We build industrial robot arms and need an AC servo motor with a holding brake and an absolute encoder for one main axis. It goes into new arms, and singly to our service depots as a spare.

1. Volume is 10,000 a year. The cost aim is 350 euros ex works.
2. Rating: 1.3 kW, 8.34 N m at 1500 r/min, 23.3 N m peak, 3000 r/min top speed. Continuous duty in still air at 40 °C, insulation class F.
3. Our amplifier gives 200 V three-phase, 14 A continuous and 42 A peak. The brake gets 24 V DC, at most 1 A.
4. With power off, the brake holds 10 N m throughout its life.
5. The encoder gives 17 bits a turn over RS-485 on 5 V. It counts turns on our 3.6 V battery, and for ten minutes with its plug out.
6. The arm takes a 130 mm square flange with four M8 screws and 16 mm washers on a 145 mm circle. Its recess is 110 H7 and 6 mm deep, with a flat floor. Inside 98 mm it is open to gear oil, which must not enter the motor or leak out.
7. The pinion needs a 22 h6 shaft end standing out 45 mm, with an 8 mm keyway and an M6 end thread. It loads the end with 690 N across and 340 N inward. Bearings last 20,000 h at 1500 r/min.
8. Our harness ends in a seven-contact plug, shell 20, thread 1 1/4-18, and a ten-contact bayonet plug, shell 13.
9. Room: 240 mm behind the mounting face, 130 mm wide, and 120 mm above the shaft axis to the top of the connectors, without our plugs. Mass is at most 13 kg.
10. IP67 with plugs fitted.
11. Depots change brake and encoder with hand tools, without a press or bearing puller.

## Design

**What the pinion and amplifier ask**

1. **Loads.** The bearing centres lie 163 mm apart, the front one 58 mm behind the shaft end. The 690 N at the end puts 690 × 221 / 163 = 936 N on the front bearing and 246 N on the rear one. The amplifier's 14 A must give 8.34 N m, so the winding needs 0.6 N m per ampere.

**Torque within 130 mm**

2. **Motor size.** The stator is 112 mm across with a 70 mm bore and an 80 mm stack. The rotor, 68.6 mm over its band, leaves a 0.7 mm gap. Rated torque asks for a shear of 8.34 / (2π × 0.0343² × 0.08) = 14 kPa at the rotor's surface, moderate for a closed motor. A 110 mm stack would lower the shear to 14 × 80 / 110 = 10 kPa and run cooler. The motor would then reach 246 mm behind the face, over the 240 allowed.

3. **Winding.** Twelve teeth face eight poles. Each coil has 72 turns of 0.75 mm wire, and four coils lie in parallel per phase. Hot phase resistance is about 0.2 ohm, so copper loss is 3 × 14² × 0.2 = 118 W. At 3000 r/min the back-EMF between lines is 0.6 × 314 / √3 = 109 V, which leaves headroom under 200 V.

4. **Two-part stator core.** A one-piece core must be wound through the slot openings, and the needle's lane costs copper room. Here a star of teeth, joined at the bore by 0.5 mm bridges, has slots open outward. Wound bobbins slide on, then a yoke ring is pressed over the teeth. The bridges leak some flux.

5. **Smooth running.** Twelve teeth and eight poles cog every 15°. The rotor has two packs set 7.5° apart, so their main cogging cancels. One lamination serves both, because the rear pack is turned over.

**Heat out, torque into the flange**

6. **Frame.** IP67 rules out air through the motor, so heat leaves by the outside. The frame is a finned 6063 extrusion. Milling it from solid would start from 12.8 × 12.8 × 13.3 cm × 2.7 g/cm³ = 5.9 kg of aluminium for a part of little over 1 kg. That works against the cost aim. The frame is shrunk on the stator with 0.2 mm. A 100 K rise takes away about 0.13 mm, so even the loosest H7/x6 pair keeps about 0.05 mm. Epoxy then fills the slots and carries heat to the frame. A notch in the yoke, behind a tooth of phase U, sets the stator's angle in the frame. A plain round yoke could sit at any angle, and with four pole pairs each degree would put a spare encoder 4° off in the current's cycle.

7. **End housings.** Both are A380 die castings, turned where they locate. Cast iron would be stiffer, but the two housings, about 0.85 kg in aluminium, would gain 0.85 × (7.2 / 2.7 - 1) = 1.4 kg. That takes most of the 1.5 kg left under the mass limit.

**A shaft that stays put between oil and encoder**

8. **Bearings.** The front 6206 is locked both ways. Inward thrust runs through a circlip, the bearing and a retainer to three M5 screws, 113 N each. The rear 6202 floats under a wave washer, so frame and shaft can grow differently. With a catalogue rating of 19.5 kN and an equivalent load of 0.56 × 936 + 2 × 340 = 1204 N, the front bearing reaches about 47,000 h. The rear one carries far less for its size.

9. **Oil.** A 28 × 45 × 7 lip seal runs on a hardened collar. A 3 mm O-ring in the pilot's face is squeezed by a fifth against the recess floor. The pilot is 5.8 ± 0.05 mm high. At 6 mm, any plus on it would keep the flange off the arm; at 5.8 mm it still clears a recess that is 0.1 mm shallow, by 5.9 - 5.85 = 0.05 mm. The groove's floor lies 3.6 mm above the mounting face, which leaves the ring 6 - 3.6 = 2.4 mm. Copper rings seal the retainer's screws, whose heads stand in the oil.

**A brake that comes off over the bearing**

10. **Place.** A brake in front of the rotor could be changed only after pulling the front bearing. At the rear, its 37 mm bore passes over the 35 mm bearing. The rear housing and brake come off together, and the bearing stays on the shaft.

11. **Torque.** Nine springs of 66 N press a disc with two lined faces at a mean radius of 33.75 mm. Torque is 2 × 0.4 × 594 × 0.03375 = 16 N m, and 12 N m if friction falls to 0.3. One face alone would give 8 N m, under the 10 required.

12. **Air gap.** The gap is 0.2 mm. Armature and disc are held to ±0.01, each lining to ±0.015 and the collars to ±0.02, so it varies by ±0.07 before coatings. This is why armature and disc are ground. The coil takes 19.4 W, or 0.81 A.

**Position and wiring**

13. **Encoder.** A glass disc carries 512 lines, and each is divided by 256: 512 × 256 = 131,072 positions, or 17 bits. The disc runs 1 mm from its grating, of which full thrust and a cold start take 0.25 mm. A magnet in the hub lets the board count turns. A 0.47 F capacitor bridges a plug change: 1 V of droop in 600 s allows 0.78 mA.

14. **Leads.** Phase leads rise from the bus rings through a slanted slot into the connector box, held in the resin. Brake leads end in a plug under a wiring plate, so the rear housing can be disconnected.

**How the pieces are made**

- Frame: extruded, turned, milled and painted.
- Front flange, rear housing, encoder cover, connector box: A380 die castings. They need draft and even walls; machining is kept to seats, joint faces, pads and holes.
- Shaft: C45, turned, milled, induction-hardened at the seal, ground.
- Laminations: stamped from self-bonding strip and baked into packs.
- Retainer, armature, end plate, disc: blanked S235. Wiring plate: stamped DC01.
- Brake body, collars, balance rings, code hub: turned from bar. Brake hub: sintered.
- Bobbins, ring carrier, encoder base: moulded PPS. Capacitor cap: moulded PBT.
- Bus rings: bent copper wire. Brake springs: coiled. Gaskets and label: die-cut. Encoder board: etched FR4.
- Bought: bearings, seals, magnets, linings, receptacles, optics, wire, resin, screws.

**Order of assembly and service**

1. Build the stator and drop it into the hot frame, in a fixture that holds its notch opposite the slot for the leads. Lay the leads and pot it.
2. Build the rotor with hub, both bearings, retainer and flange. The two magnets over the core's key always have north outward; swapped poles would put a spare encoder 180° off in the current's cycle. Guide the rotor into the stator and screw on the flange.
3. Screw the brake into the rear housing. Close the housing over the rear bearing, turning the shaft until the hub enters the disc.
4. Fit the wave washer and encoder, set the board by its signals, and align the encoder to the poles.
5. Close the cover, box and wiring plate. Press in the shaft seal and lay in the face ring.
6. For a brake change, first prop the arm on a jack, since nothing holds its axis once the brake is off. Then remove the encoder, unplug the brake under the wiring plate, undo four M6 screws and draw off the housing. When the new brake goes on, raise the arm slowly with the jack, which turns the shaft through the gears until the hub enters the disc.

**Check against the brief**

1. Volume: the processes suit 10,000 a year. Cost: not costed; the extrusion, castings, blanked and sintered parts and the shared rotor lamination serve it. Parts and labour must be priced against the 350 euros before release.
2. Rated and peak torque, continuous duty at 40 °C: to be tested. Estimates are 8.4 N m at 14 A and, before saturation, 25 N m at 42 A, so the margin is thin; saturation and heat must be calculated before release, and the stack lengthened if either fails. Top speed: voltage suffices by calculation. Class F: wire, paper and resin comply; winding temperature to be tested.
3. Supplies: brake current met at 0.81 A. The coil's hot pull is estimated at 860 N against 594 N of springs; release on a low supply and at the widest gap, 0.27 mm new and 0.37 mm after 0.1 mm of wear, is to be tested.
4. Holding: 12 N m by calculation with friction at 0.3; 0.1 mm of wear takes only 1.1 N from each spring. The 10 N m need a friction of 0.25, which isn't shown for life: worn and hot linings are to be tested.
5. Encoder: 17 bits over RS-485 on 5 V, turn counting on the 3.6 V battery and ten-minute backup to be tested, the last at no more than 0.78 mA.
6. Arm interface: met in nominal sizes: 130 mm square, four 9 mm holes on 145 mm, pilot 110 h7. The pilot ends 0.2 mm short of the recess floor, which suffices for any recess at least 5.85 mm deep; the recess's tolerance is still to be checked on the arm's drawing. The washers have only 0.15 mm beside the frame, less than an extrusion's tolerance. The corner slopes of frame and flange must move in by about 0.5 mm, with the flange's 3 mm cored holes behind them, and this fit is to be tested at the limits of tolerance. Oil tightness to be tested.
7. Shaft end: met, with 22 h6, 45 mm out, an 8 mm keyway and M6. At the keyway's end 690 N × 29.5 mm bends it with 25 MPa, about 50 with the notch; C45 endures over 200. Bearing life: met by calculation, about 47,000 h; grease life to be tested.
8. Connectors: met, by a seven-contact receptacle, shell 20, thread 1 1/4-18, and a ten-contact bayonet one, shell 13.
9. Room: met, at 215.8 mm behind the face, 130 mm wide and 106.6 mm above the axis. Mass: estimated 11.5 kg, to be weighed.
10. IP67: to be tested.
11. Service: missed in part. Hand tools reach brake and encoder, without a press or puller, but the encoder board must then be set by its signals and aligned to the poles, which takes an instrument to read them. Before release the encoder must become a closed unit, set at the factory, that fits shaft and housing in one position only. Its own bearing, a coupling that takes up the shaft's thrust and growth, and the fit in one position have to be worked out. Every stator sits at the same angle in its frame, and every rotor has its north poles at the same angle on the shaft, so such a spare will suit any motor's poles. The unit will cost more, and has 240 - 215.8 = 24.2 mm of length to grow into, less what a longer stack may take. The model doesn't have it yet.

Trade-offs: the potted stator cannot be rewound. The 16 mm washers of the M8 screws clear the frame's corner slopes by only 0.15 mm, which stays open until the slopes are moved. The lip outside the face groove is only 0.9 mm thick. The disc bears on 2 of its 3 mm, because the hub's lead-in takes the rest.

design.py (build123d, millimetres) builds the pieces and their assembly, and ends with product, the parts list, where each made piece names the folder of its shop programs. Its other words: bodies: what moves as one, the first standing still; joins: how the copies of a body hold; joints: a tree, each at 0 in the pose drawn; after: joints that move first; stops: copies that meet at the end of a range; springs: their two ends; cables: drawn only; order: each copy with the way it comes from, and how far; show: about six seconds of the product at work; stands: false if it is held, hung or bolted down; mounted: what a wall, door or bench holds; part_of: the larger machine; in_place: wound, tied or threaded where it sits; carries: the load of its use; yearly: how many are made in a year; spec: the ratings, loads, sizes and flows of such a product; drives: what moves each axis; tolerances: datums, sizes and fits that matter, by piece. Part 1 of 3:

FILE: design.py
"""AC servo motor for a robot axis: 1.3 kW, 8.34 N m, 1500 rpm, 200 V, with holding brake and absolute encoder.

Pieces are built with z along the shaft and y up. Stations (Z_...) are measured from the flange face, the shaft end positive.
"""
import functools
import math

from build123d import *


# ---- Front flange
FLANGE, FLANGE_CORNER = 130, 19
FLANGE_T, FLANGE_WEB, EAR_T, EAR_D, EAR_BLEND, WEB_BLEND = 13, 5.5, 12, 21, 2, 1.2
MOUNT_PCD, MOUNT_D, MOUNT_SINK = 145, 9, 11.5  # the 130 servo flange: four M8 bolts
PIN_HOLE_AT, PIN_HOLE_D, PIN_HOLE_DEPTH = (55, 44.3), 3.4, 3
PILOT_D, PILOT_H, PILOT_BAND = 110, 5.8, 0.05  # h7; 0.2 lower than the arm's recess is deep, so that the flange seats on the arm
FACE_RING, FACE_CORD, FACE_GROOVE_W, FACE_GROOVE_DEPTH = 101, 3, 3.6, 2.2  # the arm's face, 0.2 above the pilot, squeezes it by a fifth
FACE_RING_FREE = 99  # stretched by 2 % onto its groove, so that it stays in with the shaft down
POCKETS, POCKET_R, POCKET_DEPTH, POCKET_RIB, POCKET_CORNER, POCKET_DRAFT = 12, (25.5, 47), 4.8, 3.6, 2.5, 8
FACE_SCREW_R, FACE_SCREW_ANGLES, FACE_SCREW_LAND, FACE_SCREW_SINK = 43.5, (30, 150, 270), 8.3, 9.5
FACE_SCREW_DEPTH, SCREW_FOOT_D, SCREW_FOOT_H, SCREW_SEAL = 6.3, 15, 3, (9, 5.2, 1)  # a copper ring keeps gear oil out of each hole
FLANGE_FLOOR, FLANGE_ROOM_D = -3, 116
BEARING_BOSS_D, SCREW_BOSS_D, Z_BOSS_END = 70, 11, -19.3  # 0.2 short of the retainer, so that it clamps the narrowest bearing too
SEAL_D, SEAL_W, SEAL_LIP_D, SEAL_LIP_T, BEARING_RELIEF_D = 45, 7, 38, 1.5, 55
TIE_AT, TIE_HOLE, TIE_SINK, TIE_SINK_DEPTH = (57, -33), 6.6, 11.5, 6.5
CORING, CORING_DEPTH = ((8, (58.5, 33)), (5, (60.3, 23.5)), (5, (60.3, -23)), (3, (44, 44)), (3, (50, 37.8)), (3, (37.8, 50))), 10  # holes that keep the corners thin
STOCK, DRAFT, CORE_DRAFT, CAST_R, LEAD_IN = 0.5, 1, 2, 0.8, 0.5  # of all die castings

# ---- Frame
FRAME, FRAME_L = 128, 120
NOTCH, NOTCH_SLOPE = 39, 52
FIN_AT, FIN_T, OUTER_FIN_T, FIN_ROOT_R = (-23.5, -17, -11, -5.5, 0, 5.5, 11, 17, 23.5, 30.5), 1.8, 2.2, 61
BLOCK_GROOVES, BLOCK_GROOVE_DEPTH = ((-36.8, -31.4), (-29.6, -24.4)), 1.2
TOP_GROOVES, TOP_GROOVE_DEPTH = ((29.3, 32.2), (34, 36.8)), 8
RIB_PITCH, FINE_RIB_PITCH, RIB_DEPTH, SLOPE_LAND = 1.4, 1, 0.4, 2.5
SPIGOT_D, SPIGOT_L, SPIGOT_PLAY = 118, 6.5, 0.06  # a plain land of 3 centres each housing before its O-ring enters
SPIGOT_RING, SPIGOT_CORD, SPIGOT_GROOVE_W, SPIGOT_GROOVE_AT = 115.7, 1.5, 2, 2  # an O-ring of 115, stretched onto its groove
FRAME_STEP_D, TIE_THREAD = 110, 16
LEAD_SLOT, Z_LEAD_SLOT, LEAD_SLOT_CORNER, LEAD_SLOT_DEPTH, LEAD_SLANT = (20, 14), -119.4, 4.5, 13, 25  # slants down toward the bus rings
EARTH_AT, TOP_THREAD, LUG_T, EARTH_WASHER = (-12, -106), 7, 1.6, (9, 4.3, 0.5)
EARTH_HOLE = 8.1  # ends in a flat floor, clear of the stator's seat
Z_FRAME = -FLANGE_T
Z_REAR = Z_FRAME - FRAME_L
TOP = FRAME / 2

# ---- Rear housing, measured from its own front face
REAR_PLATE, BARREL_D, BARREL_L, REAR_FIN_L, REAR_BLOCK_L, NECK_END = 4, 124, 37, 39.5, 26, 53
REAR_FIN_T, REAR_FIN_INNER_R, TOP_FIN_AT, PAD_W, PAD_Y = 2.7, 52, -32.5, 45, 63.5
FIN_TIP_R, BLOCK_CORNER = 0.5, 1.2
REAR_ROOM_D, REAR_FLOOR, BRAKE_SEAT, BRAKE_SEAT_D = 115, 33.5, 32.5, 96
REAR_BOSS_D, NECK_RIB_W, NECK_BOSS_R, BRAKE_BOSS_D, BRAKE_BOSS_END, BRAKE_THREAD = 43, 8, 3.5, 9, 47, 9.5
CREEP_GROOVE_D, CREEP_GROOVE_AT = 37.5, 43  # an O-ring keeps the floating bearing from turning
PAD_CORING_AT, PAD_CORING_D, PAD_CORING_DEPTH = (24, 59), 5, 22
WINDOW, WINDOW_CORNER, SMALL_THREAD = (22, 24), 5.5, 7
PAD_THREAD, PAD_HOLE = 4.8, 5.6  # ends short of the frame's recess
Z_NECK = Z_REAR - NECK_END

# ---- Encoder cover and what stands on it
GASKET_T, GASKET_GAP = 1, 0.8
COVER_HALF, COVER_TOP, COVER_PAD_HALF, COVER_SHOULDER, COVER_CORNER = 32.5, 44, 26.5, 24, 6
COVER_L, COVER_WALL, COVER_END_WALL, COVER_EAR_T, COVER_PAD_Y, COVER_PAD_T = 29, 3, 2.5, 3, 43.2, 4.5
COVER_SCREW_AT, SCALLOP_R = 26.5, 4
PORT_AT, Z_PORT, PORT_D, PORT_PITCH, PORT_FLANGE, PORT_FLANGE_T = 14, -200.5, 12, 17, 23, 2
PORT_RIB_W, PORT_RIB_Y, PORT_DEPTH, PORT_THREAD = 7, 33.5, 10.5, 6  # ribs keep the inner screws' holes blind
SIGNAL_SHELL_D, SIGNAL_SHELL_H, SIGNAL_BACK = 13, 10, 7
CAP_FOOT, CAP_HEAD, CAP_H, CAP_WALL = (19, 10.8), (16.5, 8.8), 21, 1.2
CAPACITOR = (13, 6.3, 14)
Z_COVER = Z_NECK - GASKET_GAP
PORT_Y = COVER_PAD_Y + GASKET_GAP

# ---- Connector box, wiring plate and label
Z_BOX, BOX, BOX_H, BOX_WALL, BOX_CORNER, BOX_FOOT, BOX_FOOT_H = -110, 39.4, 19, 2.4, 2, 2, 5.5
BOX_BOSS_R, EARTH_LAND_D = 4.3, 5.2  # four bare lands reach through the gasket: they earth the box on the frame, and limit the squeeze
POWER_PITCH, POWER_FLANGE, POWER_FLANGE_T, POWER_BACK_D, POWER_BACK, POWER_HOLE = 29.36, 38.1, 2.5, 28.6, 6, 29.4  # MIL-DTL-5015, shell 20, and its panel hole
POWER_THREAD_D, POWER_THREAD_PITCH, POWER_SHELL_H, POWER_MOUTH, POWER_BAND = 31.75, 1.41, 22, 27.6, 2.2  # 1 1/4-18 UNEF
POWER_PIN_D, POWER_PIN_R, POWER_PIN_TOP, POWER_PIN_END = 2.4, 7, 19, -10
Z_PLATE, PLATE, PLATE_T, PLATE_CORNER, PLATE_PITCH = -153, (43, 39), 1.5, 3, (32, 30)
Z_LABEL, LABEL, LABEL_T = -55, (25, 36), 0.2
POWER_Y = TOP + GASKET_GAP + BOX_H + GASKET_GAP
M3_CLEAR, M4_CLEAR, M5_CLEAR = 3.4, 4.5, 5.5
WASHER_SCREW_HEAD, SPRING_WASHER, BOX_SCREW_L, PLATE_SCREW_L, PORT_SCREW_L = (5.5, 2), (5.2, 0.7), 30, 7, 8  # JIS B 1188 screws M3 with a captive washer

# ---- Shaft and bearings
SHAFT_D, Z_SHAFT_END, COLLAR_D, Z_COLLAR = 22, 45, 28, 12  # h6
KEYWAY_W, KEYWAY_DEPTH, Z_KEYWAY, END_THREAD, END_SINK = 8, 4, 15.5, 22, 7.4  # key 8 x 7, as on servos with the 130 flange, one size over DIN 6885; M6
FRONT_BEARING, Z_FRONT_BEARING, Z_FRONT_SEAT = (30, 62, 16), -21, -1.5  # 6206 on k5, in M6
REAR_BEARING, Z_REAR_BEARING = (15, 35, 11), -181.5  # 6202 on k5, in H6: it stays on the shaft and passes through the brake
K5 = 0.006  # the middle of the seats' tolerance
SHOULDER_D, CORE_SEAT_D, Z_CORE_SEAT_END, NECK_D = 38, 34, -121.5, 29
HUB_SEAT_D, Z_HUB, HUB_L, HUB_KEY, HUB_KEY_DEPTH = 20, -141, 16, (6, 6, 14), 3.5
CORE_KEYWAY, CORE_KEYWAY_DEPTH = 6, 2.2  # clocks both packs of the rotor core
TAIL_D, Z_TAIL, TAIL_SHOULDER_D, TAIL_FLAT, Z_TAIL_FLAT = 10, -197.5, 14, 0.8, -190
FRONT_CLIP, HUB_CLIP = (28.6, 1.5, 5, 3.5), (19, 1.2, 4, 2.6)  # DIN 471: groove, thickness, lug, width
RETAINER_R, RETAINER_BORE, RETAINER_LOBE_R, RETAINER_T = 38, 55, 8.5, 5
RETAINER_SEAT_D, RETAINER_SEAT_DEPTH, RETAINER_SEAT_BAND = 62.4, 1.5, 0.03  # takes the end of the bearing's outer ring
WAVE_WASHER, WAVE_BITE = (34.6, 29, 0.4, 1.7), 0.15  # outside, inside, sheet, working height; drawn into both its seats
PRESS, BALANCE_PRESS = 0.04, 0.06  # brass grows more than steel when the rotor is hot

# ---- Stator
TEETH, STATOR_D, STATOR_BORE = 12, 112, 70
SHRINK = 0.2  # H7/x6: with the frame at 120 C the loosest pair keeps 0.05, and holds 450 N m
SHEET, LAYERS, Z_STACK_FRONT = 0.5, 160, -35.5
CORE_STEEL = "electrical steel M400-50A"  # bought as self-bonding strip (EN 10342, EC-3 varnish): each pack is baked to a block under a press
TOOTH_W, TIP_AT, YOKE_AT, BRIDGE, BRIDGE_W = 10.5, 36.3, 49, 0.5, 3  # thin bridges at the bore join the teeth to a star
TOOTH_POINT, YOKE_PRESS = 1.4, 0.05  # each tooth ends in a blunt point, which is pressed into a notch of the yoke
ANGLE_NOTCH_R = 1.5  # in the yoke's rim, behind a tooth of phase U: the shrinking fixture sets the stator's angle by it
WALL, BOBBIN_PLAY, BOBBIN_DRAFT, SADDLE_H, CHEEK_H, CHEEK_W = 0.9, 0.1, 0.6, 2.1, 8, (19, 25)  # the cheeks leave 1.6 of creepage from coil to iron
GATE_W, GATE_STUB = 4, 0.15  # the bobbin's gate, at the front end of its outer cheek
COIL_BUILD, COIL_TURNS, COIL_WIRE = (3.1, 5.4), 72, 0.75  # wound in layers: 0.6 N m an ampere with hot magnets, 120 W of loss
SEPARATOR = (15, 0.25, 96)  # parts the two phases of a slot from bridge to yoke
Z_RESIN_FRONT, Z_RESIN_REAR = -26.5, -131.5
PHASE_LEAD_D, PHASE_LANES, BRAKE_WIRE_D, BRAKE_LANE, LEAD_BEND_Y = 2.8, (3.5, 0, -3.5), 1.4, 6.5, 51.5
BUS_R, BUS_D, BUS_GAP, CARRIER_WALL, CARRIER_RIM, LEAD_HOLE = (37.6, 41, 44.4, 47.8), 1.8, 10, 1.4, 2.2, 1.5
STACK = SHEET * LAYERS
Z_STACK_REAR = Z_STACK_FRONT - STACK
Z_STACK_MIDDLE = Z_STACK_FRONT - STACK / 2
Z_CARRIER = Z_STACK_REAR - CHEEK_H
Z_BUS = Z_CARRIER - CARRIER_WALL - BUS_D / 2
TOOTH_ANGLES = [360 / TEETH * k for k in range(TEETH)]

# ---- Rotor
POLES, CORE_D, NIB_W, NIB_H, SKEW, CORE_TAB, SHEET_CORNER = 8, 60, 1.8, 1, 7.5, (5.95, 2), 0.25
MAGNET_T, MAGNET_EDGE, MAGNET_ARC, MAGNET_L, BAND_T = 4, 1.5, 41, 39.5, 0.3  # each row is 0.5 shorter than its pack
BALANCE_D, BALANCE_T = 66, 4
Z_SHOULDER = Z_STACK_FRONT + BALANCE_T

# ---- Brake
BRAKE_D, BRAKE_BORE, BRAKE_BODY_L, BRAKE_PCD = 93.5, 37, 18.5, 85
BRAKE_POCKET_R, BRAKE_POCKET_DEPTH, POTTING = (25, 37.5), 13.5, 0.6
BRAKE_MOUNTS, BRAKE_COLLARS, BRAKE_LEAD_ANGLE, BRAKE_LEAD_D, BRAKE_LEAD_Z = (30, 150, 270), (0, 120, 240), 75, 5, 11.5
SLEEVE_BORE, SLEEVE_L, SLEEVE_R, SLACK_R = 3, 10, 38, 52.5
BRAKE_PLUG, BRAKE_SOCKET, PLUG_WALL, Z_PLUG = (5, 4, 8), (6.6, 5.6, 10), 0.8, -159.5
PLUG_Y = PAD_Y + GASKET_GAP - BRAKE_SOCKET[1] / 2  # stuck under the wiring plate, and lifted out with it on slack leads
SPRINGS, SPRING_START, SPRING_D, SPRING_WIRE, SPRING_COILS, SPRING_FREE = 9, 15, 5.7, 1, 9, 20.3
SPRING_HOLE, SPRING_DEPTH = 6, 14
AIR_GAP, ARMATURE_T, END_PLATE_T = 0.2, 4.8, 3  # the armature carries 1.1 mWb without saturating
DISC_D, DISC_T, LINING_BORE, LINING_T = 76, 3, 59, 1  # the rim clears the collars wherever disc, collars and brake lie in their play
GROUND_BAND, LINING_BAND, COLLAR_BAND = 0.01, 0.015, 0.02  # plus or minus, on what sets the air gap: armature and disc, each lining, the collars
BRAKE_COLLAR_D, END_PLATE_BORE, SCREW_NOTCH, COUNTERSINK = 7, 53, 9, 6.8
HUB_SQUARE, HUB_CORNERS, HUB_PLAY, HUB_KEYWAY, HUB_LEAD_IN, HUB_LAND = 38, 48, 0.3, 12.8, 1, 0.2
BRAKE_COLLAR_L = AIR_GAP + ARMATURE_T + DISC_T + 2 * LINING_T
Z_BRAKE = Z_REAR - BRAKE_SEAT
Z_POLES = Z_BRAKE + BRAKE_BODY_L
Z_ARMATURE = Z_POLES + AIR_GAP
Z_DISC = Z_ARMATURE + ARMATURE_T + LINING_T
Z_END_PLATE = Z_POLES + BRAKE_COLLAR_L

# ---- Encoder
BASE_D, BASE_T, BASE_BORE, BASE_SCREW_R, BASE_SCREWS = 57.6, 2.5, 16, 25, (90, 210, 330)
BASE_PLAY = 0.1  # the bearing's bore centres the base
POST_R, POSTS, POST_D, POST_HOLE = 24.5, (30, 150, 270), 4.6, 1.75
TRACK_R, LAMP_D, LAMP_H, TOWER_D, TOWER_H = 16.5, 4.7, 5.5, 8, 9
LAMP_FLANGE_D, LAMP_FLANGE_T, LAMP_TAB, LAMP_POCKET_D, LAMP_SLOT_W = 5.4, 0.4, 1, 5.85, 3.4  # TO-46: its flange sits on the pocket's floor, its tab and leads lie in the slot
Z_CODE_HUB, CODE_HUB_D, CODE_HUB_L, CODE_FLANGE_D, CODE_SPIGOT_D, SET_SCREW_AT = -189.5, 17, 11, 23, 14, 3.2
Z_CODE_DISC, CODE_DISC_D, CODE_DISC_T, TURN_MAGNET_T = -197.5, 42, 1, 2.5
BOARD_D, BOARD_T, BOARD_HOLE = 56, 1.6, 2.8  # the board moves 0.3 each way: it is set to the disc's tracks by its signals, and then its screws are tightened
ARRAY, GRATING = (7, 9, 3.5), (6, 8, 0.7)
ENCODER_GAP = 1  # 512 lines in parallel light; full thrust and a cold start take 0.25 of it
Z_BOARD = Z_CODE_DISC - CODE_DISC_T - ENCODER_GAP - GRATING[2] - ARRAY[2]
LAMP_PADS, SIGNAL_PLUG_AT, BACKUP_PLUG_AT = ((25, -1.27), (25, 1.27)), (8, 20), (-8, 20)
BASE_SPIGOT = Z_REAR_BEARING - WAVE_WASHER[3] - Z_NECK

PITCH = {2.2: 0.8, 3: 0.5, 4: 0.7, 5: 0.8, 6: 1}
UP = (Align.CENTER, Align.CENTER, Align.MIN)
DOWN = (Align.CENTER, Align.CENTER, Align.MAX)


# ---------------------------------------------------------------- shared features
def polar(r, angle):
    return r * math.cos(math.radians(angle)), r * math.sin(math.radians(angle))


def turned(point, angle):
    c, s = polar(1, angle)
    return point[0] * c - point[1] * s, point[0] * s + point[1] * c


def pinwheel(point):
    return [turned(point, 90 * k) for k in range(4)]


def grid(across, along):
    return [(i * across / 2, j * along / 2) for i, j in ((-1, -1), (1, -1), (1, 1), (-1, 1))]


def lean(length, draft):
    return length * math.tan(math.radians(draft))


def top_face(y, z=0):
    """A plane that looks up; its own y runs to the rear."""
    return Plane((0, y, z), x_dir=(1, 0, 0), z_dir=(0, 1, 0))


def lathe_face(*points):
    """Half a section through the axis, from (radius, z) corners."""
    with BuildSketch(Plane.XZ) as section:
        with BuildLine():
            Polyline(*points, close=True)
        make_face()
    return section.sketch


def drafted(sketch, start, end, angle=DRAFT, tip=0):
    """The sketch drawn from one height to another, narrowing on its way; tip is the radius round its far end."""
    root = Plane((0, 0, start), z_dir=(0, 0, end - start))
    prisms = [Solid.extrude(face.moved(Location((0, 0, start))), (0, 0, end - start)) for face in sketch.faces()]
    prisms = [prism.draft([f for f in prism.faces() if abs(f.normal_at().Z) < 0.5], root, angle) for prism in prisms]
    return Part() + [prism.fillet(tip, prism.faces().sort_by(Axis(root.origin, root.z_dir))[-1].edges()) if tip else prism for prism in prisms]


def disc(d, *places):
    with BuildSketch() as discs:
        with Locations(*(places or [(0, 0)])):
            Circle(d / 2)
    return discs.sketch


def slab(x0, x1, y0, y1, angle=0, corner=0):
    with BuildSketch() as bar:
        with Locations(Location((0, 0), angle) * Location(((x0 + x1) / 2, (y0 + y1) / 2))):
            RectangleRounded(x1 - x0, y1 - y0, corner) if corner else Rectangle(x1 - x0, y1 - y0)
    return bar.sketch


def drill_depth(m, thread):
    return thread + 2 * PITCH[m]


@functools.cache
def tapped_hole(m, thread, depth=None, cone=20):
    """A blind tapped hole that runs down from z = 0, with the tap drill's point."""
    core, depth = (m - PITCH[m]) / 2, depth or drill_depth(m, thread)
    with BuildPart() as hole:
        revolve(lathe_face((0, 0), (m / 2, 0), (m / 2, -thread), (core, -thread), (core, -depth), (0, -depth - lean(core, cone))), Axis.Z)
    return hole.part


def cross_outline(grow=0.0):
    """The frame's outline: a square with notched corners, which leave room for the mounting bolts."""
    corner = [(TOP + grow, NOTCH + grow), (NOTCH_SLOPE + grow, NOTCH + grow), (NOTCH + grow, NOTCH_SLOPE + grow), (NOTCH + grow, TOP + grow)]
    with BuildSketch() as outline:
        Polygon(*[turned(p, 90 * k) for k in range(4) for p in corner], align=None)
    return outline.sketch


def spigot_recess(face, way):
    """Section of the recess that takes a spigot of the frame; way is the direction into the housing."""
    r = (SPIGOT_D + SPIGOT_PLAY) / 2
    floor = face + way * (SPIGOT_L + 0.3)
    return lathe_face((0, face), (r + LEAD_IN, face), (r, face + way * 2 * LEAD_IN), (r, floor), (0, floor))


# ---------------------------------------------------------------- front flange
def face_pockets():
    with BuildSketch() as pockets:
        Circle(POCKET_R[1])
        Circle(POCKET_R[0], mode=Mode.SUBTRACT)
        with PolarLocations(sum(POCKET_R) / 2, POCKETS):
            Rectangle(POCKET_R[1], POCKET_RIB, mode=Mode.SUBTRACT)
        with Locations(*[polar(FACE_SCREW_R, a) for a in FACE_SCREW_ANGLES]):
            Circle(FACE_SCREW_LAND, mode=Mode.SUBTRACT)
        fillet(pockets.vertices(), POCKET_CORNER)
    return pockets.sketch


def corner_steps():
    """What the flange's back lacks at its corners, round the four ears."""
    with BuildSketch() as back:
        add(cross_outline(FLANGE / 2 - TOP))
        fillet([v for v in back.vertices() if max(abs(v.X), abs(v.Y)) > TOP], EAR_BLEND)
        with PolarLocations(MOUNT_PCD / 2, 4, 45):
            Circle(EAR_D / 2)
        offset(amount=EAR_BLEND)
        offset(amount=-EAR_BLEND)
    return disc(1.5 * FLANGE) - back.sketch


def ear_backs():
    """They are flat up to the frame's slope, so that M8 washers of 16 lie on them."""
    wall = NOTCH + FLANGE / 2 - TOP
    slope = NOTCH + NOTCH_SLOPE - wall
    with BuildSketch() as backs:
        with PolarLocations(0, 4):
            Polygon((slope, wall), (FLANGE, wall), (wall, FLANGE), (wall, slope), align=None)
    return backs.sketch


@functools.cache
def flange_casting():
    face, back, boss_end = PILOT_H + STOCK, -FLANGE_T - STOCK, Z_BOSS_END - STOCK
    screws = [polar(FACE_SCREW_R, a) for a in FACE_SCREW_ANGLES]
    mounts = [polar(MOUNT_PCD / 2, 45 + 90 * k) for k in range(4)]
    recess = back + SPIGOT_L + 0.3
    with BuildPart() as casting:
        add(drafted(slab(-FLANGE / 2, FLANGE / 2, -FLANGE / 2, FLANGE / 2, corner=FLANGE_CORNER), STOCK, back))
        add(drafted(corner_steps(), back, -FLANGE_WEB, CORE_DRAFT, WEB_BLEND), mode=Mode.SUBTRACT)
        add(drafted(ear_backs(), back, -EAR_T, CORE_DRAFT), mode=Mode.SUBTRACT)
        add(drafted(disc(PILOT_D + 3 * STOCK), STOCK, face, CORE_DRAFT))
        add(drafted(disc(SPIGOT_D - 1.5 * STOCK), back, recess, 3), mode=Mode.SUBTRACT)
        add(drafted(disc(FLANGE_ROOM_D), recess, FLANGE_FLOOR, 5, CAST_R), mode=Mode.SUBTRACT)
        # the bearing's boss, and the bosses of the retainer's screws with their ribs
        add(drafted(disc(BEARING_BOSS_D + 1), FLANGE_FLOOR, boss_end, CORE_DRAFT))
        add(drafted(disc(SCREW_BOSS_D + 1, *screws), FLANGE_FLOOR, boss_end, CORE_DRAFT))
        add(drafted(disc(SCREW_FOOT_D, *screws), FLANGE_FLOOR, FLANGE_FLOOR - SCREW_FOOT_H, 10))
        for angle in FACE_SCREW_ANGLES:
            add(drafted(slab(BEARING_BOSS_D / 2 - 2, FACE_SCREW_R, -2.5, 2.5, angle), FLANGE_FLOOR, boss_end, CORE_DRAFT))
        # cored seats and holes
        add(drafted(disc(FRONT_BEARING[1] - STOCK), boss_end, Z_FRONT_BEARING + FRONT_BEARING[2] - STOCK, CORE_DRAFT), mode=Mode.SUBTRACT)
        add(drafted(disc(SEAL_D - 1.5 * STOCK), face, Z_FRONT_SEAT + STOCK, 3), mode=Mode.SUBTRACT)
        add(drafted(disc(SEAL_LIP_D - STOCK), Z_FRONT_BEARING + FRONT_BEARING[2] - STOCK, Z_FRONT_SEAT + STOCK, 3), mode=Mode.SUBTRACT)
        add(drafted(disc(FACE_SCREW_SINK - STOCK, *screws), face, face - FACE_SCREW_DEPTH, 3), mode=Mode.SUBTRACT)
        add(drafted(disc(M5_CLEAR - 0.3, *screws), boss_end, face - FACE_SCREW_DEPTH, CORE_DRAFT), mode=Mode.SUBTRACT)
        add(drafted(disc(MOUNT_D - STOCK, *mounts), -EAR_T, STOCK, 3), mode=Mode.SUBTRACT)
        add(drafted(disc(TIE_SINK - STOCK, *pinwheel(TIE_AT)), STOCK, STOCK - TIE_SINK_DEPTH, 3), mode=Mode.SUBTRACT)
        add(drafted(disc(TIE_HOLE - STOCK, *pinwheel(TIE_AT)), back, STOCK - TIE_SINK_DEPTH, 3), mode=Mode.SUBTRACT)
        for d, place in CORING:
            add(drafted(disc(d, *pinwheel(place)), back, back + CORING_DEPTH, 3), mode=Mode.SUBTRACT)
        add(drafted(face_pockets(), face, PILOT_H - POCKET_DEPTH, POCKET_DRAFT, 1.5), mode=Mode.SUBTRACT)
    return casting.part


def flange_bore():
    """Corners of the turned bore, from the pilot's face inward: seal seat, its lip, the bearing's seat."""
    seal, seat, shoulder, lip = SEAL_D / 2, FRONT_BEARING[1] / 2, Z_FRONT_BEARING + FRONT_BEARING[2], Z_FRONT_SEAT - SEAL_LIP_T
    return [(seal + LEAD_IN, PILOT_H), (seal, PILOT_H - 2 * LEAD_IN), (seal, Z_FRONT_SEAT), (SEAL_LIP_D / 2, Z_FRONT_SEAT), (SEAL_LIP_D / 2, lip), (BEARING_RELIEF_D / 2 - 4, lip),
            (BEARING_RELIEF_D / 2, shoulder), (seat, shoulder), (seat, Z_BOSS_END + LEAD_IN), (seat + LEAD_IN, Z_BOSS_END)]


def make_front_flange():
    pilot, far = PILOT_D / 2, FLANGE
    with BuildPart() as flange:
        add(flange_casting())
        # turned: pilot and face, the back with its recess, the bore
        revolve(lathe_face((0, PILOT_H), (pilot - 0.3, PILOT_H), (pilot, PILOT_H - 0.3), (pilot, 0), (far, 0), (far, 10), (0, 10)), Axis.Z, mode=Mode.SUBTRACT)
        revolve(lathe_face((FLANGE_ROOM_D / 2 - 2, -FLANGE_T), (far, -FLANGE_T), (far, -30), (0, -30), (0, Z_BOSS_END), (FLANGE_ROOM_D / 2 - 2, Z_BOSS_END)), Axis.Z, mode=Mode.SUBTRACT)
        revolve(spigot_recess(-FLANGE_T, 1) - lathe_face((0, 0), (FLANGE_ROOM_D / 2 - 2, 0), (FLANGE_ROOM_D / 2 - 2, -30), (0, -30)), Axis.Z, mode=Mode.SUBTRACT)
        revolve(lathe_face((0, PILOT_H), *flange_bore(), (0, Z_BOSS_END)), Axis.Z, mode=Mode.SUBTRACT)
        with BuildSketch(Plane.XY.offset(PILOT_H)):
            Circle(FACE_RING / 2 + FACE_GROOVE_W)
            Circle(FACE_RING / 2, mode=Mode.SUBTRACT)
        extrude(amount=-FACE_GROOVE_DEPTH, mode=Mode.SUBTRACT)
        with PolarLocations(MOUNT_PCD / 2, 4, 45):
            CounterSinkHole(MOUNT_D / 2, MOUNT_SINK / 2, EAR_T + 1, 90)
        with Locations(*pinwheel(PIN_HOLE_AT)):
            Cylinder(PIN_HOLE_D / 2, PIN_HOLE_DEPTH, align=DOWN, mode=Mode.SUBTRACT)
        with Locations(*pinwheel(TIE_AT)):
            CounterBoreHole(TIE_HOLE / 2, TIE_SINK / 2, TIE_SINK_DEPTH, FLANGE_T + 1)
        with Locations(*[(*polar(FACE_SCREW_R, a), PILOT_H) for a in FACE_SCREW_ANGLES]):
            CounterBoreHole(M5_CLEAR / 2, FACE_SCREW_SINK / 2, FACE_SCREW_DEPTH, PILOT_H - Z_BOSS_END + 1)
    return flange.part


# ---------------------------------------------------------------- frame
def ribbed(a, b, pitch, land=0):
    """Corners of the fine ribs along an edge of the outline, which has the metal on its left; land stays plain at each end."""
    a, b = Vector(a), Vector(b)
    along, count = (b - a).normalized(), int(((b - a).length - 2 * land) / pitch)
    first = ((b - a).length - pitch * (count - 1)) / 2
    groove = [(-0.3 * pitch, 0), (-0.1 * pitch, RIB_DEPTH), (0.1 * pitch, RIB_DEPTH), (0.3 * pitch, 0)]
    corners = [a + along * (first + pitch * k + s) + Vector(-along.Y, along.X) * depth for k in range(count) for s, depth in groove]
    return [(a.X, a.Y), *[(p.X, p.Y) for p in corners]]


def fin_groove(y0, y1, depth=None):
    """A groove with a ribbed floor, in the side that looks along x: to a depth, or down to the fins' root circle."""
    x0, x1 = [TOP - depth if depth else math.sqrt(FIN_ROOT_R**2 - y * y) for y in (y0, y1)]
    return [(TOP, y0 - 0.4), (TOP - 0.4, y0), (x0 + 0.3, y0), *ribbed((x0, y0 + 0.3), (x1, y1 - 0.3), RIB_PITCH if depth == BLOCK_GROOVE_DEPTH else FINE_RIB_PITCH), (x1, y1 - 0.3), (x1 + 0.3, y1), (TOP - 0.4, y1), (TOP, y1 + 0.4)]


def frame_outline():
    """The extrusion's section. Each side has its screw block at the same end, like a pinwheel."""
    walls = [y + FIN_T / 2 for y in FIN_AT], [y - FIN_T / 2 for y in FIN_AT[1:]] + [NOTCH - OUTER_FIN_T]
    finned = [p for g in BLOCK_GROOVES for p in fin_groove(*g, BLOCK_GROOVE_DEPTH)] + [p for g in zip(*walls) for p in fin_groove(*g)]
    flat = [p for y0, y1 in TOP_GROOVES[::-1] for p in fin_groove(-y1, -y0, BLOCK_GROOVE_DEPTH)] + [p for g in TOP_GROOVES for p in fin_groove(*g, TOP_GROOVE_DEPTH)]
    notch = [*ribbed((TOP, NOTCH), (NOTCH_SLOPE, NOTCH), RIB_PITCH), *ribbed((NOTCH_SLOPE, NOTCH), (NOTCH, NOTCH_SLOPE), FINE_RIB_PITCH, SLOPE_LAND),
             *ribbed((NOTCH, NOTCH_SLOPE), (NOTCH, TOP), RIB_PITCH), (NOTCH, TOP)]
    return [turned(p, 90 * k) for k, side in enumerate((finned, flat, finned, finned)) for p in side + notch]


def frame_top_holes():
    """Tapped holes in the top as (x, z, size), z from the frame's front shoulder."""
    return [(x, Z_BOX + z - Z_FRAME, 3) for x, z in grid(POWER_PITCH, POWER_PITCH)] + [(EARTH_AT[0], EARTH_AT[1] - Z_FRAME, 4)]


def lead_slot(z):
    """The slanted way of the leads, which opens in the frame's top at z."""
    with BuildPart() as slot:
        with BuildSketch(top_face(TOP, z).rotated((LEAD_SLANT, 0, 0))):
            RectangleRounded(*LEAD_SLOT, LEAD_SLOT_CORNER)
        extrude(amount=LEAD_SLOT_DEPTH, both=True)
        split(bisect_by=top_face(TOP), keep=Keep.BOTTOM)
    return slot.part


def make_frame():
    r, end, step = SPIGOT_D / 2, -FRAME_L - SPIGOT_L, Z_STACK_FRONT - Z_FRAME
    with BuildPart() as frame:
        with BuildSketch():
            Polygon(*frame_outline(), align=None)
        extrude(amount=-FRAME_L)
        for shoulder, way in ((0, 1), (-FRAME_L, -1)):
            near, far = SPIGOT_GROOVE_AT - SPIGOT_GROOVE_W / 2, SPIGOT_GROOVE_AT + SPIGOT_GROOVE_W / 2
            spigot = [(0, 0), (r, 0), (r, near), (SPIGOT_RING / 2, near), (SPIGOT_RING / 2, far), (r, far), (r, SPIGOT_L - 0.4), (r - 0.4, SPIGOT_L), (0, SPIGOT_L)]
            revolve(lathe_face(*[(x, shoulder + way * z) for x, z in spigot]), Axis.Z)
            with Locations(Plane((0, 0, shoulder), z_dir=(0, 0, way))):
                with Locations(*[(x, way * y) for x, y in pinwheel(TIE_AT)]):
                    add(tapped_hole(6, TIE_THREAD), mode=Mode.SUBTRACT)
        revolve(lathe_face((0, SPIGOT_L), (FRAME_STEP_D / 2, SPIGOT_L), (FRAME_STEP_D / 2, step), (STATOR_D / 2, step), (STATOR_D / 2, end + LEAD_IN), (STATOR_D / 2 + LEAD_IN, end), (0, end)), Axis.Z, mode=Mode.SUBTRACT)
        add(lead_slot(Z_LEAD_SLOT - Z_FRAME), mode=Mode.SUBTRACT)
        for x, z, m in frame_top_holes():
            with Locations(top_face(TOP, z) * Location((x, 0))):
                add(tapped_hole(m, TOP_THREAD, EARTH_HOLE, cone=0) if m == 4 else tapped_hole(m, TOP_THREAD), mode=Mode.SUBTRACT)
    return frame.part


# ---------------------------------------------------------------- rear housing and encoder cover
def cover_screws():
    return grid(2 * COVER_SCREW_AT, 2 * COVER_SCREW_AT)


def neck_outline():
    """The joint face of rear housing and encoder cover."""
    right = [(COVER_HALF, -COVER_HALF), (COVER_HALF, COVER_SHOULDER), (COVER_PAD_HALF, COVER_TOP)]
    with BuildSketch() as outline:
        Polygon(*right, *[(-x, y) for x, y in right[::-1]], align=None)
        fillet(outline.vertices().group_by(Axis.Y)[0], COVER_CORNER)
        fillet(outline.vertices().group_by(Axis.Y)[-1], 2)
    return outline.sketch


def cover_outline():
    """The cover behind its ears: scalloped, so that a driver reaches the four screws."""
    with BuildSketch() as outline:
        with Locations((0, (COVER_TOP - COVER_HALF) / 2)):
            Rectangle(2 * COVER_PAD_HALF, COVER_TOP + COVER_HALF)
        Rectangle(2 * COVER_HALF, 2 * (COVER_SCREW_AT - SCALLOP_R))
        with Locations(*cover_screws()):
            Circle(SCALLOP_R, mode=Mode.SUBTRACT)
        with Locations((-COVER_SCREW_AT, -COVER_SCREW_AT), (COVER_SCREW_AT, -COVER_SCREW_AT)):
            Rectangle(2 * SCALLOP_R, COVER_HALF, align=(Align.CENTER, Align.MAX), mode=Mode.SUBTRACT)
        corners = [v for v in outline.vertices() if abs(v.X) == COVER_HALF or v.Y in (COVER_TOP, -COVER_HALF) or v.Y > COVER_SCREW_AT + SCALLOP_R / 2]
        fillet(corners, 2)
    return outline.sketch


def encoder_room(boss=SCALLOP_R + COVER_WALL):
    """The room in neck and cover; boss is the metal round each cover screw."""
    inside, roof = COVER_HALF - COVER_WALL, COVER_PAD_Y - COVER_PAD_T
    with BuildSketch() as room:
        with Locations((0, (roof - inside) / 2)):
            Rectangle(2 * inside, roof + inside)
        with GridLocations(4 * COVER_SCREW_AT, 4 * COVER_SCREW_AT, 2, 2):
            RectangleRounded(2 * (COVER_SCREW_AT + boss), 2 * (COVER_SCREW_AT + boss), boss, mode=Mode.SUBTRACT)
        fillet([v for v in room.vertices() if abs(v.X) > inside - 0.1 or v.Y < 0.1 - inside or v.Y > roof - 0.1], 1.5)
    return room.sketch


def neck_rib(r, angle, width, inward, outward, corner=0):
    """A rib through a screw's place, square to the nearest wall of the neck."""
    side = 90 * round(angle / 90)
    along, across = polar(r, angle - side)
    return slab(along - inward, along + outward, across - width / 2, across + width / 2, side, corner)


@functools.cache
def rear_casting():
    neck_end, outer_fin = -NECK_END - STOCK, NOTCH - REAR_FIN_T / 2
    block_end = FIN_AT[0] + REAR_FIN_T / 2
    with BuildPart() as casting:
        add(drafted(cross_outline(), STOCK, -REAR_PLATE))
        add(drafted(disc(BARREL_D), STOCK, -BARREL_L, tip=CAST_R))
        for angle in (0, 180, 270):
            for y in (*FIN_AT, outer_fin):
                add(drafted(slab(math.sqrt(REAR_FIN_INNER_R**2 - y * y), TOP, y - REAR_FIN_T / 2, y + REAR_FIN_T / 2, angle), STOCK, -REAR_FIN_L, tip=FIN_TIP_R))
            add(drafted(slab(NOTCH + 5, TOP, -NOTCH, block_end, angle, BLOCK_CORNER), STOCK, -REAR_BLOCK_L, tip=FIN_TIP_R))
        for y in (-TOP_FIN_AT, outer_fin):
            add(drafted(slab(math.sqrt(REAR_FIN_INNER_R**2 - y * y), TOP, y - REAR_FIN_T / 2, y + REAR_FIN_T / 2, 90), STOCK, -BARREL_L, tip=FIN_TIP_R))
        add(drafted(slab(NOTCH + 5, TOP, -NOTCH, 1 - PAD_W / 2, 90, BLOCK_CORNER), STOCK, -REAR_BLOCK_L, tip=FIN_TIP_R))
        add(drafted(slab(-PAD_W / 2, PAD_W / 2, REAR_FIN_INNER_R, TOP + STOCK), STOCK, -REAR_FIN_L))  # the wiring plate's pad
        with Locations(*[(x, y, -REAR_BLOCK_L) for x, y in pinwheel(TIE_AT)]):  # room for the screws' heads
            Cone(TIE_SINK / 2 + lean(BARREL_L - REAR_BLOCK_L, CORE_DRAFT), TIE_SINK / 2, BARREL_L - REAR_BLOCK_L, align=DOWN, mode=Mode.SUBTRACT)
        for angle in BRAKE_MOUNTS:
            add(drafted(neck_rib(BRAKE_PCD / 2, angle, BRAKE_BOSS_D, 2 * BRAKE_BOSS_D, BRAKE_BOSS_D / 2, 4), -BARREL_L, -BRAKE_BOSS_END, CORE_DRAFT, CAST_R))
        # the neck, cored from the rear round the bearing's boss
        add(drafted(neck_outline(), neck_end, -BARREL_L, -DRAFT))
        add(drafted(encoder_room(NECK_BOSS_R), neck_end, -BARREL_L, CORE_DRAFT, CAST_R), mode=Mode.SUBTRACT)
        add(drafted(disc(REAR_BOSS_D + 1), -BARREL_L, neck_end, CORE_DRAFT))
        for angle in BASE_SCREWS:
            add(drafted(neck_rib(BASE_SCREW_R, angle, NECK_RIB_W, NECK_RIB_W, 16 if angle == 90 else 9.5), -BARREL_L, neck_end, CORE_DRAFT))
        # the brake's room, its seat, and the cored holes
        add(drafted(disc(SPIGOT_D - 1.5 * STOCK), STOCK, STOCK - SPIGOT_L - 0.3, 3), mode=Mode.SUBTRACT)
        add(drafted(disc(REAR_ROOM_D), STOCK, -REAR_FLOOR, CORE_DRAFT, CAST_R), mode=Mode.SUBTRACT)
        add(drafted(disc(BRAKE_SEAT_D), -REAR_FLOOR, STOCK - BRAKE_SEAT, 10))
        add(drafted(disc(REAR_BEARING[1] - STOCK), neck_end, STOCK - BRAKE_SEAT, 1.5), mode=Mode.SUBTRACT)
        add(drafted(disc(TIE_HOLE - 0.3, *pinwheel(TIE_AT)), STOCK, -REAR_BLOCK_L, CORE_DRAFT), mode=Mode.SUBTRACT)
        add(drafted(disc(PAD_CORING_D, PAD_CORING_AT), STOCK, -PAD_CORING_DEPTH, CORE_DRAFT), mode=Mode.SUBTRACT)
    return casting.part


def rear_bore():
    """Corners of the bearing's bore, with a lead-in at each mouth."""
    seat = REAR_BEARING[1] / 2
    return [(seat + 2 * LEAD_IN, -BRAKE_SEAT), (seat, -BRAKE_SEAT - 3 * LEAD_IN), (seat, LEAD_IN - NECK_END), (seat + LEAD_IN, -NECK_END)]


def make_rear_housing():
    with BuildPart() as housing:
        add(rear_casting())
        # turned: both joint faces, the recess, the brake's seat and the bearing's bore
        split(bisect_by=Plane.XY, keep=Keep.BOTTOM)
        split(bisect_by=Plane.XY.offset(-NECK_END), keep=Keep.TOP)
        revolve(spigot_recess(0, -1), Axis.Z, mode=Mode.SUBTRACT)
        revolve(lathe_face((0, -REAR_PLATE), (BRAKE_SEAT_D / 2 + 1, -REAR_PLATE), (BRAKE_SEAT_D / 2 + 1, -BRAKE_SEAT), *rear_bore(), (0, -NECK_END)), Axis.Z, mode=Mode.SUBTRACT)
        with Locations((0, 0, -CREEP_GROOVE_AT)):
            Cylinder(CREEP_GROOVE_D / 2, SPIGOT_GROOVE_W, mode=Mode.SUBTRACT)
        with Locations(*pinwheel(TIE_AT)):
            Cylinder(TIE_HOLE / 2, REAR_BLOCK_L, align=DOWN, mode=Mode.SUBTRACT)
        with Locations(*[(*polar(BRAKE_PCD / 2, a), -BRAKE_SEAT) for a in BRAKE_MOUNTS]):
            add(tapped_hole(4, BRAKE_THREAD), mode=Mode.SUBTRACT)
        with Locations(*[Location((x, y, -NECK_END), (180, 0, 0)) for x, y in cover_screws() + [polar(BASE_SCREW_R, a) for a in BASE_SCREWS]]):
            add(tapped_hole(3, SMALL_THREAD), mode=Mode.SUBTRACT)
        # the pad is milled level, with the window for the brake's leads
        pad = top_face(PAD_Y, Z_PLATE - Z_REAR)
        with BuildSketch(pad):
            Rectangle(PAD_W, 2 * REAR_FIN_L)
        extrude(amount=2, mode=Mode.SUBTRACT)
        with BuildSketch(pad):
            RectangleRounded(*WINDOW, WINDOW_CORNER)
        extrude(amount=-TOP / 5, mode=Mode.SUBTRACT)
        with Locations(*[pad * Location(p) for p in grid(*PLATE_PITCH)]):
            add(tapped_hole(3, PAD_THREAD, PAD_HOLE), mode=Mode.SUBTRACT)
    return housing.part


def cover_core():
    return drafted(encoder_room(), STOCK, COVER_END_WALL - COVER_L, 1.5, CAST_R)

@functools.cache
def cover_casting():
    with BuildPart() as casting:
        add(drafted(neck_outline(), STOCK, -COVER_EAR_T))
        add(drafted(cover_outline(), STOCK, -COVER_L, tip=1.2))
        add(cover_core(), mode=Mode.SUBTRACT)
        for x in (PORT_AT - PORT_PITCH / 2, PORT_PITCH / 2 - PORT_AT):
            add(drafted(slab(x - PORT_RIB_W / 2, x + PORT_RIB_W / 2, PORT_RIB_Y, COVER_PAD_Y - 1, corner=2), COVER_END_WALL - COVER_L, STOCK, 1.5))
    return casting.part


def make_encoder_cover():
    pad = top_face(COVER_PAD_Y, Z_PORT - Z_COVER)
    with BuildPart() as cover:
        add(cover_casting())
        split(bisect_by=Plane.XY, keep=Keep.BOTTOM)
        split(bisect_by=pad, keep=Keep.BOTTOM)
        with Locations(*cover_screws()):
            Cylinder(M3_CLEAR / 2, COVER_EAR_T, align=DOWN, mode=Mode.SUBTRACT)
        for x in (-PORT_AT, PORT_AT):
            with Locations(pad * Location((x, 0))):
                Cylinder(PORT_D / 2, PORT_DEPTH, align=DOWN, mode=Mode.SUBTRACT)
                with GridLocations(PORT_PITCH, PORT_PITCH, 2, 2):
                    add(tapped_hole(3, PORT_THREAD), mode=Mode.SUBTRACT)
    return cover.part


def make_cover_gasket():
    with BuildPart() as gasket:
        with BuildSketch():
            add(neck_outline())
            add(encoder_room(), mode=Mode.SUBTRACT)
            with Locations(*cover_screws()):
                Circle(M3_CLEAR / 2, mode=Mode.SUBTRACT)
        extrude(amount=GASKET_T)
    return gasket.part


def make_capacitor_cap():
    with BuildPart() as cap:
        with BuildSketch():
            RectangleRounded(PORT_FLANGE, PORT_FLANGE, 3)
            with GridLocations(PORT_PITCH, PORT_PITCH, 2, 2):
                Circle(M3_CLEAR / 2, mode=Mode.SUBTRACT)
        extrude(amount=PORT_FLANGE_T)
        for wall, start, end, mode in ((0, PORT_FLANGE_T, CAP_H, Mode.ADD), (CAP_WALL, 0, CAP_H - CAP_WALL, Mode.SUBTRACT)):
            for z, (length, width) in ((start, CAP_FOOT), (end, CAP_HEAD)):
                with BuildSketch(Plane.XY.offset(z)):
                    SlotOverall(length - 2 * wall, width - 2 * wall, rotation=90)
            loft(mode=mode)
        fillet(cap.faces().sort_by(Axis.Z)[-1].edges(), 1.2)
    return cap.part


# ---------------------------------------------------------------- connector box, wiring plate, label
def box_room():
    with BuildSketch() as room:
        Rectangle(BOX - 2 * BOX_WALL, BOX - 2 * BOX_WALL)
        with GridLocations(BOX, BOX, 2, 2):
            RectangleRounded(BOX - POWER_PITCH + 2 * BOX_BOSS_R, BOX - POWER_PITCH + 2 * BOX_BOSS_R, BOX_BOSS_R, mode=Mode.SUBTRACT)  # screw bosses
        fillet([v for v in room.vertices() if max(abs(v.X), abs(v.Y)) > BOX / 2 - BOX_WALL - 0.1], 1.2)
    return room.sketch


@functools.cache
def box_casting():
    with BuildPart() as casting:
        add(drafted(slab(-BOX / 2, BOX / 2, -BOX / 2 - BOX_FOOT, 0, corner=BOX_CORNER), 0, BOX_FOOT_H))
        chamfer(casting.faces().sort_by(Axis.Z)[-1].edges(), 1.4)
        add(drafted(slab(-BOX / 2, BOX / 2, -BOX / 2, BOX / 2, corner=BOX_CORNER), 0, BOX_H, tip=0.4))
        add(drafted(disc(EARTH_LAND_D, *grid(POWER_PITCH, POWER_PITCH)), 0, -GASKET_GAP, CORE_DRAFT))
        add(drafted(box_room(), 0, BOX_H - BOX_WALL, CORE_DRAFT, 0.5), mode=Mode.SUBTRACT)
        add(drafted(disc(POWER_HOLE), BOX_H, BOX_H - BOX_WALL, -5), mode=Mode.SUBTRACT)
    return casting.part


def make_connector_box():
    with BuildPart() as box:
        add(box_casting())
        with GridLocations(POWER_PITCH, POWER_PITCH, 2, 2):
            Cylinder(M3_CLEAR / 2, 2 * BOX_H, mode=Mode.SUBTRACT)
    return box.part


def box_gasket_sketch():
    with BuildSketch() as gasket:
        with Locations((0, -BOX_FOOT / 2)):
            RectangleRounded(BOX + 1.2, BOX + BOX_FOOT + 1.2, BOX_CORNER)
        add(box_room(), mode=Mode.SUBTRACT)
        with GridLocations(POWER_PITCH, POWER_PITCH, 2, 2):
            Circle(EARTH_LAND_D / 2 + 0.2, mode=Mode.SUBTRACT)
    return gasket.sketch


def make_box_gasket():
    with BuildPart() as gasket:
        extrude(box_gasket_sketch(), GASKET_T)
    return gasket.part


def make_wiring_plate():
    with BuildPart() as plate:
        with BuildSketch():
            RectangleRounded(*PLATE, PLATE_CORNER)
            with GridLocations(*PLATE_PITCH, 2, 2):
                Circle(M3_CLEAR / 2, mode=Mode.SUBTRACT)
        extrude(amount=PLATE_T)
    return plate.part


def make_plate_gasket():
    with BuildPart() as gasket:
        with BuildSketch():
            RectangleRounded(*PLATE, PLATE_CORNER)
            RectangleRounded(*WINDOW, WINDOW_CORNER, mode=Mode.SUBTRACT)
            with GridLocations(*PLATE_PITCH, 2, 2):
                Circle(M3_CLEAR / 2, mode=Mode.SUBTRACT)
        extrude(amount=GASKET_T)
    return gasket.part


def make_label():
    with BuildPart() as label:
        with BuildSketch():
            RectangleRounded(*LABEL, 1)
        extrude(amount=LABEL_T)
    return label.part


# ---------------------------------------------------------------- shaft and rotor
def shaft_profile():
    """Corners of the shaft as (radius, z), from the drive end back."""
    end, collar, shoulder, core, neck, hub, step, tail = [d / 2 for d in (SHAFT_D, COLLAR_D, SHOULDER_D, CORE_SEAT_D, NECK_D, HUB_SEAT_D, TAIL_SHOULDER_D, TAIL_D)]
    front, rear, rear_shoulder = (FRONT_BEARING[0] + K5) / 2, (REAR_BEARING[0] + K5) / 2, Z_REAR_BEARING + REAR_BEARING[2]
    return [(end - 0.8, Z_SHAFT_END), (end, Z_SHAFT_END - 0.8), (end, Z_COLLAR + 0.8), (end + 0.8, Z_COLLAR), (collar - 1, Z_COLLAR), (collar, Z_COLLAR - 1.8), (collar, Z_FRONT_SEAT),
            (front - 0.4, Z_FRONT_SEAT), (front, Z_FRONT_SEAT - 0.4), (front, Z_FRONT_BEARING), (shoulder - 0.5, Z_FRONT_BEARING), (shoulder, Z_FRONT_BEARING - 0.5),
            (shoulder, Z_SHOULDER), (core, Z_SHOULDER), (core, Z_CORE_SEAT_END + 1.5), (core - 0.5, Z_CORE_SEAT_END), (neck, Z_CORE_SEAT_END), (neck, Z_HUB + HUB_L), (hub, Z_HUB + HUB_L),
            (hub, rear_shoulder + 0.3), (hub - 0.3, rear_shoulder), (rear, rear_shoulder), (rear, Z_REAR_BEARING), (step, Z_REAR_BEARING - 1), (step, Z_CODE_HUB), (tail, Z_CODE_HUB),
            (tail, Z_TAIL + 0.5), (tail - 0.5, Z_TAIL)]


def clip_grooves():
    """Diameter, rear flank and width of the two circlip grooves. The front one's spare width lies under the bearing, so that its clip leaves no end play."""
    return (FRONT_CLIP[0], Z_FRONT_BEARING + FRONT_BEARING[2] - 0.1, FRONT_CLIP[1] + 0.1), (HUB_CLIP[0], Z_HUB - HUB_CLIP[1] - 0.1, HUB_CLIP[1] + 0.1)


def make_shaft():
    with BuildPart() as shaft:
        revolve(lathe_face((0, Z_SHAFT_END), *shaft_profile(), (0, Z_TAIL)), Axis.Z)
        for d, z, width in clip_grooves():
            revolve(lathe_face((d / 2, z), (SHOULDER_D / 2, z), (SHOULDER_D / 2, z + width), (d / 2, z + width)), Axis.Z, mode=Mode.SUBTRACT)
        with Locations((0, 0, Z_SHAFT_END)):
            add(tapped_hole(6, END_THREAD), mode=Mode.SUBTRACT)
            Cone(0, END_SINK / 2, END_SINK / 2, align=DOWN, mode=Mode.SUBTRACT)
        with BuildSketch(top_face(SHAFT_D / 2 - KEYWAY_DEPTH, Z_SHAFT_END)):
            SlotOverall(2 * (Z_SHAFT_END - Z_KEYWAY), KEYWAY_W, rotation=90)
        extrude(amount=KEYWAY_DEPTH, mode=Mode.SUBTRACT)
        with BuildSketch(top_face(CORE_SEAT_D / 2 - CORE_KEYWAY_DEPTH, (Z_STACK_FRONT + Z_CORE_SEAT_END) / 2)):
            SlotCenterToCenter(Z_STACK_FRONT - Z_CORE_SEAT_END, CORE_KEYWAY, rotation=90)
        extrude(amount=CORE_KEYWAY_DEPTH, mode=Mode.SUBTRACT)
        with BuildSketch(top_face(HUB_SEAT_D / 2 - HUB_KEY_DEPTH, Z_HUB + HUB_L / 2)):
            SlotOverall(HUB_KEY[2], HUB_KEY[0], rotation=90)
        extrude(amount=HUB_KEY_DEPTH, mode=Mode.SUBTRACT)
        with BuildSketch(top_face(TAIL_D / 2 - TAIL_FLAT, Z_TAIL)):  # for the code hub's set screw
            Rectangle(TAIL_D, 2 * (Z_TAIL_FLAT - Z_TAIL))
        extrude(amount=TAIL_FLAT, mode=Mode.SUBTRACT)
    return shaft.part


def make_rotor_lamination():
    """The nibs stand half the skew off the key tab, so that a pack that is turned over stands the whole skew off the other."""
    with BuildPart() as lamination:
        with BuildSketch():
            Circle(CORE_D / 2)
            with PolarLocations(CORE_D / 2, POLES, 180 / POLES - SKEW / 2):  # nibs space the magnets
                RectangleRounded(2 * NIB_H, NIB_W, 0.3)
            Circle((CORE_SEAT_D - PRESS) / 2, mode=Mode.SUBTRACT)
            with Locations((0, CORE_SEAT_D / 2)):
                RectangleRounded(CORE_TAB[0], 2 * CORE_TAB[1], SHEET_CORNER)
        extrude(amount=SHEET)
    return lamination.part


def make_magnet():
    inner, half = CORE_D / 2 + 0.02, MAGNET_ARC / 2
    with BuildPart() as magnet:
        with BuildSketch():
            with BuildLine():
                ThreePointArc(polar(inner, -half), (inner, 0), polar(inner, half))
                Line(polar(inner, half), polar(inner + MAGNET_EDGE, half))
                ThreePointArc(polar(inner + MAGNET_EDGE, half), (CORE_D / 2 + MAGNET_T, 0), polar(inner + MAGNET_EDGE, -half))
                Line(polar(inner + MAGNET_EDGE, -half), polar(inner, -half))
            make_face()
        extrude(amount=MAGNET_L / 2, both=True)
    return magnet.part


def ring(outer, inner, height):
    with BuildPart() as tube:
        with BuildSketch():
            Circle(outer / 2)
            Circle(inner / 2, mode=Mode.SUBTRACT)
        extrude(amount=height)
    return tube.part


def make_magnet_band():
    return ring(CORE_D + 2 * (MAGNET_T + BAND_T), CORE_D + 2 * MAGNET_T, STACK)


def make_balance_ring():
    with BuildPart() as balance:
        add(ring(BALANCE_D, CORE_SEAT_D - BALANCE_PRESS, BALANCE_T))
        chamfer(balance.faces().sort_by(Axis.Z)[-1].edges(), LEAD_IN)
    return balance.part


def retainer_sketch():
    with BuildSketch() as plate:
        Circle(RETAINER_R)
        with Locations(*[polar(FACE_SCREW_R, a) for a in FACE_SCREW_ANGLES]):
            Circle(RETAINER_LOBE_R)
        fillet([v for v in plate.vertices() if abs(v.Y) > 0.1 and math.hypot(v.X, v.Y) < RETAINER_R + 0.1], 6)
        Circle(RETAINER_BORE / 2, mode=Mode.SUBTRACT)
    return plate.sketch


def make_bearing_retainer():
    with BuildPart() as retainer:
        extrude(retainer_sketch(), RETAINER_T)
        with Locations(*[polar(FACE_SCREW_R, a) for a in FACE_SCREW_ANGLES]):
            Hole(5 / 2)  # M5
        with Locations((0, 0, RETAINER_T)):
            Cylinder(RETAINER_SEAT_D / 2, RETAINER_SEAT_DEPTH, align=DOWN, mode=Mode.SUBTRACT)
    return retainer.part


# ---------------------------------------------------------------- stator
def pointed(x):
    """Corners of a tooth's blunt point, which starts x from the axis."""
    return [(x, -TOOTH_W / 2), (x + TOOTH_POINT, 0), (x, TOOTH_W / 2)]


@functools.cache
def star_sketch():
    """The twelve teeth of a layer. Their slots are open outward, so that wound bobbins slide on."""
    tip = [(TIP_AT, TOOTH_W / 2), *[(x, lean(x, 180 / TEETH) - BRIDGE_W / 2) for x in (TIP_AT, STATOR_BORE / 2 - 2)]]
    with BuildSketch() as star:
        Circle(STATOR_BORE / 2 + BRIDGE)
        with PolarLocations(0, TEETH):
            Polygon(*[(x, -y) for x, y in tip[::-1]], *pointed(YOKE_AT + YOKE_PRESS / 2), *tip, align=None)
        Circle(STATOR_BORE / 2, mode=Mode.SUBTRACT)
    return star.sketch


@functools.cache
def yoke_sketch():
    with BuildSketch() as yoke:
        Circle((STATOR_D + SHRINK) / 2)
        RegularPolygon(YOKE_AT, TEETH, major_radius=False, rotation=180 / TEETH, mode=Mode.SUBTRACT)
        with PolarLocations(0, TEETH):
            Polygon(*pointed(YOKE_AT), align=None, mode=Mode.SUBTRACT)
        with Locations((0, -(STATOR_D + SHRINK) / 2)):
            Circle(ANGLE_NOTCH_R, mode=Mode.SUBTRACT)
    return yoke.sketch


def make_stator_lamination():
    with BuildPart() as lamination:
        extrude(star_sketch(), SHEET)
    return lamination.part


def make_yoke_lamination():
    with BuildPart() as lamination:
        extrude(yoke_sketch(), SHEET)
    return lamination.part


BOBBIN_X = (TIP_AT, YOKE_AT - BOBBIN_PLAY)
BOBBIN_WINDOW = (TOOTH_W + 2 * BOBBIN_PLAY + 2 * lean(YOKE_AT - TIP_AT, BOBBIN_DRAFT), STACK + 1)  # at its wide end, toward the axis
BARREL, BARREL_R = (BOBBIN_WINDOW[0] + 2 * WALL, STACK + 2 * SADDLE_H), SADDLE_H - 0.5
COIL_X = (BOBBIN_X[0] + WALL + lean(CHEEK_W[0] / 2, BOBBIN_DRAFT), BOBBIN_X[1] - WALL - lean(CHEEK_W[1] / 2, BOBBIN_DRAFT))


def bobbin_body():
    """A barrel between two cheeks; x runs outward along its tooth."""
    with BuildPart() as body:
        with BuildSketch():
            for back, crown, width, way in zip(BOBBIN_X, COIL_X, CHEEK_W, (1, -1)):
                Polygon(*[(back, -width / 2), (back + way * WALL, -width / 2), (crown, 0), (back + way * WALL, width / 2), (back, width / 2)][::way], align=None)
        extrude(amount=STACK / 2 + CHEEK_H, both=True)
        with BuildSketch(Plane.YZ.offset(BOBBIN_X[0])):
            RectangleRounded(*BARREL, BARREL_R)
        extrude(amount=BOBBIN_X[1] - BOBBIN_X[0])
    return body.part
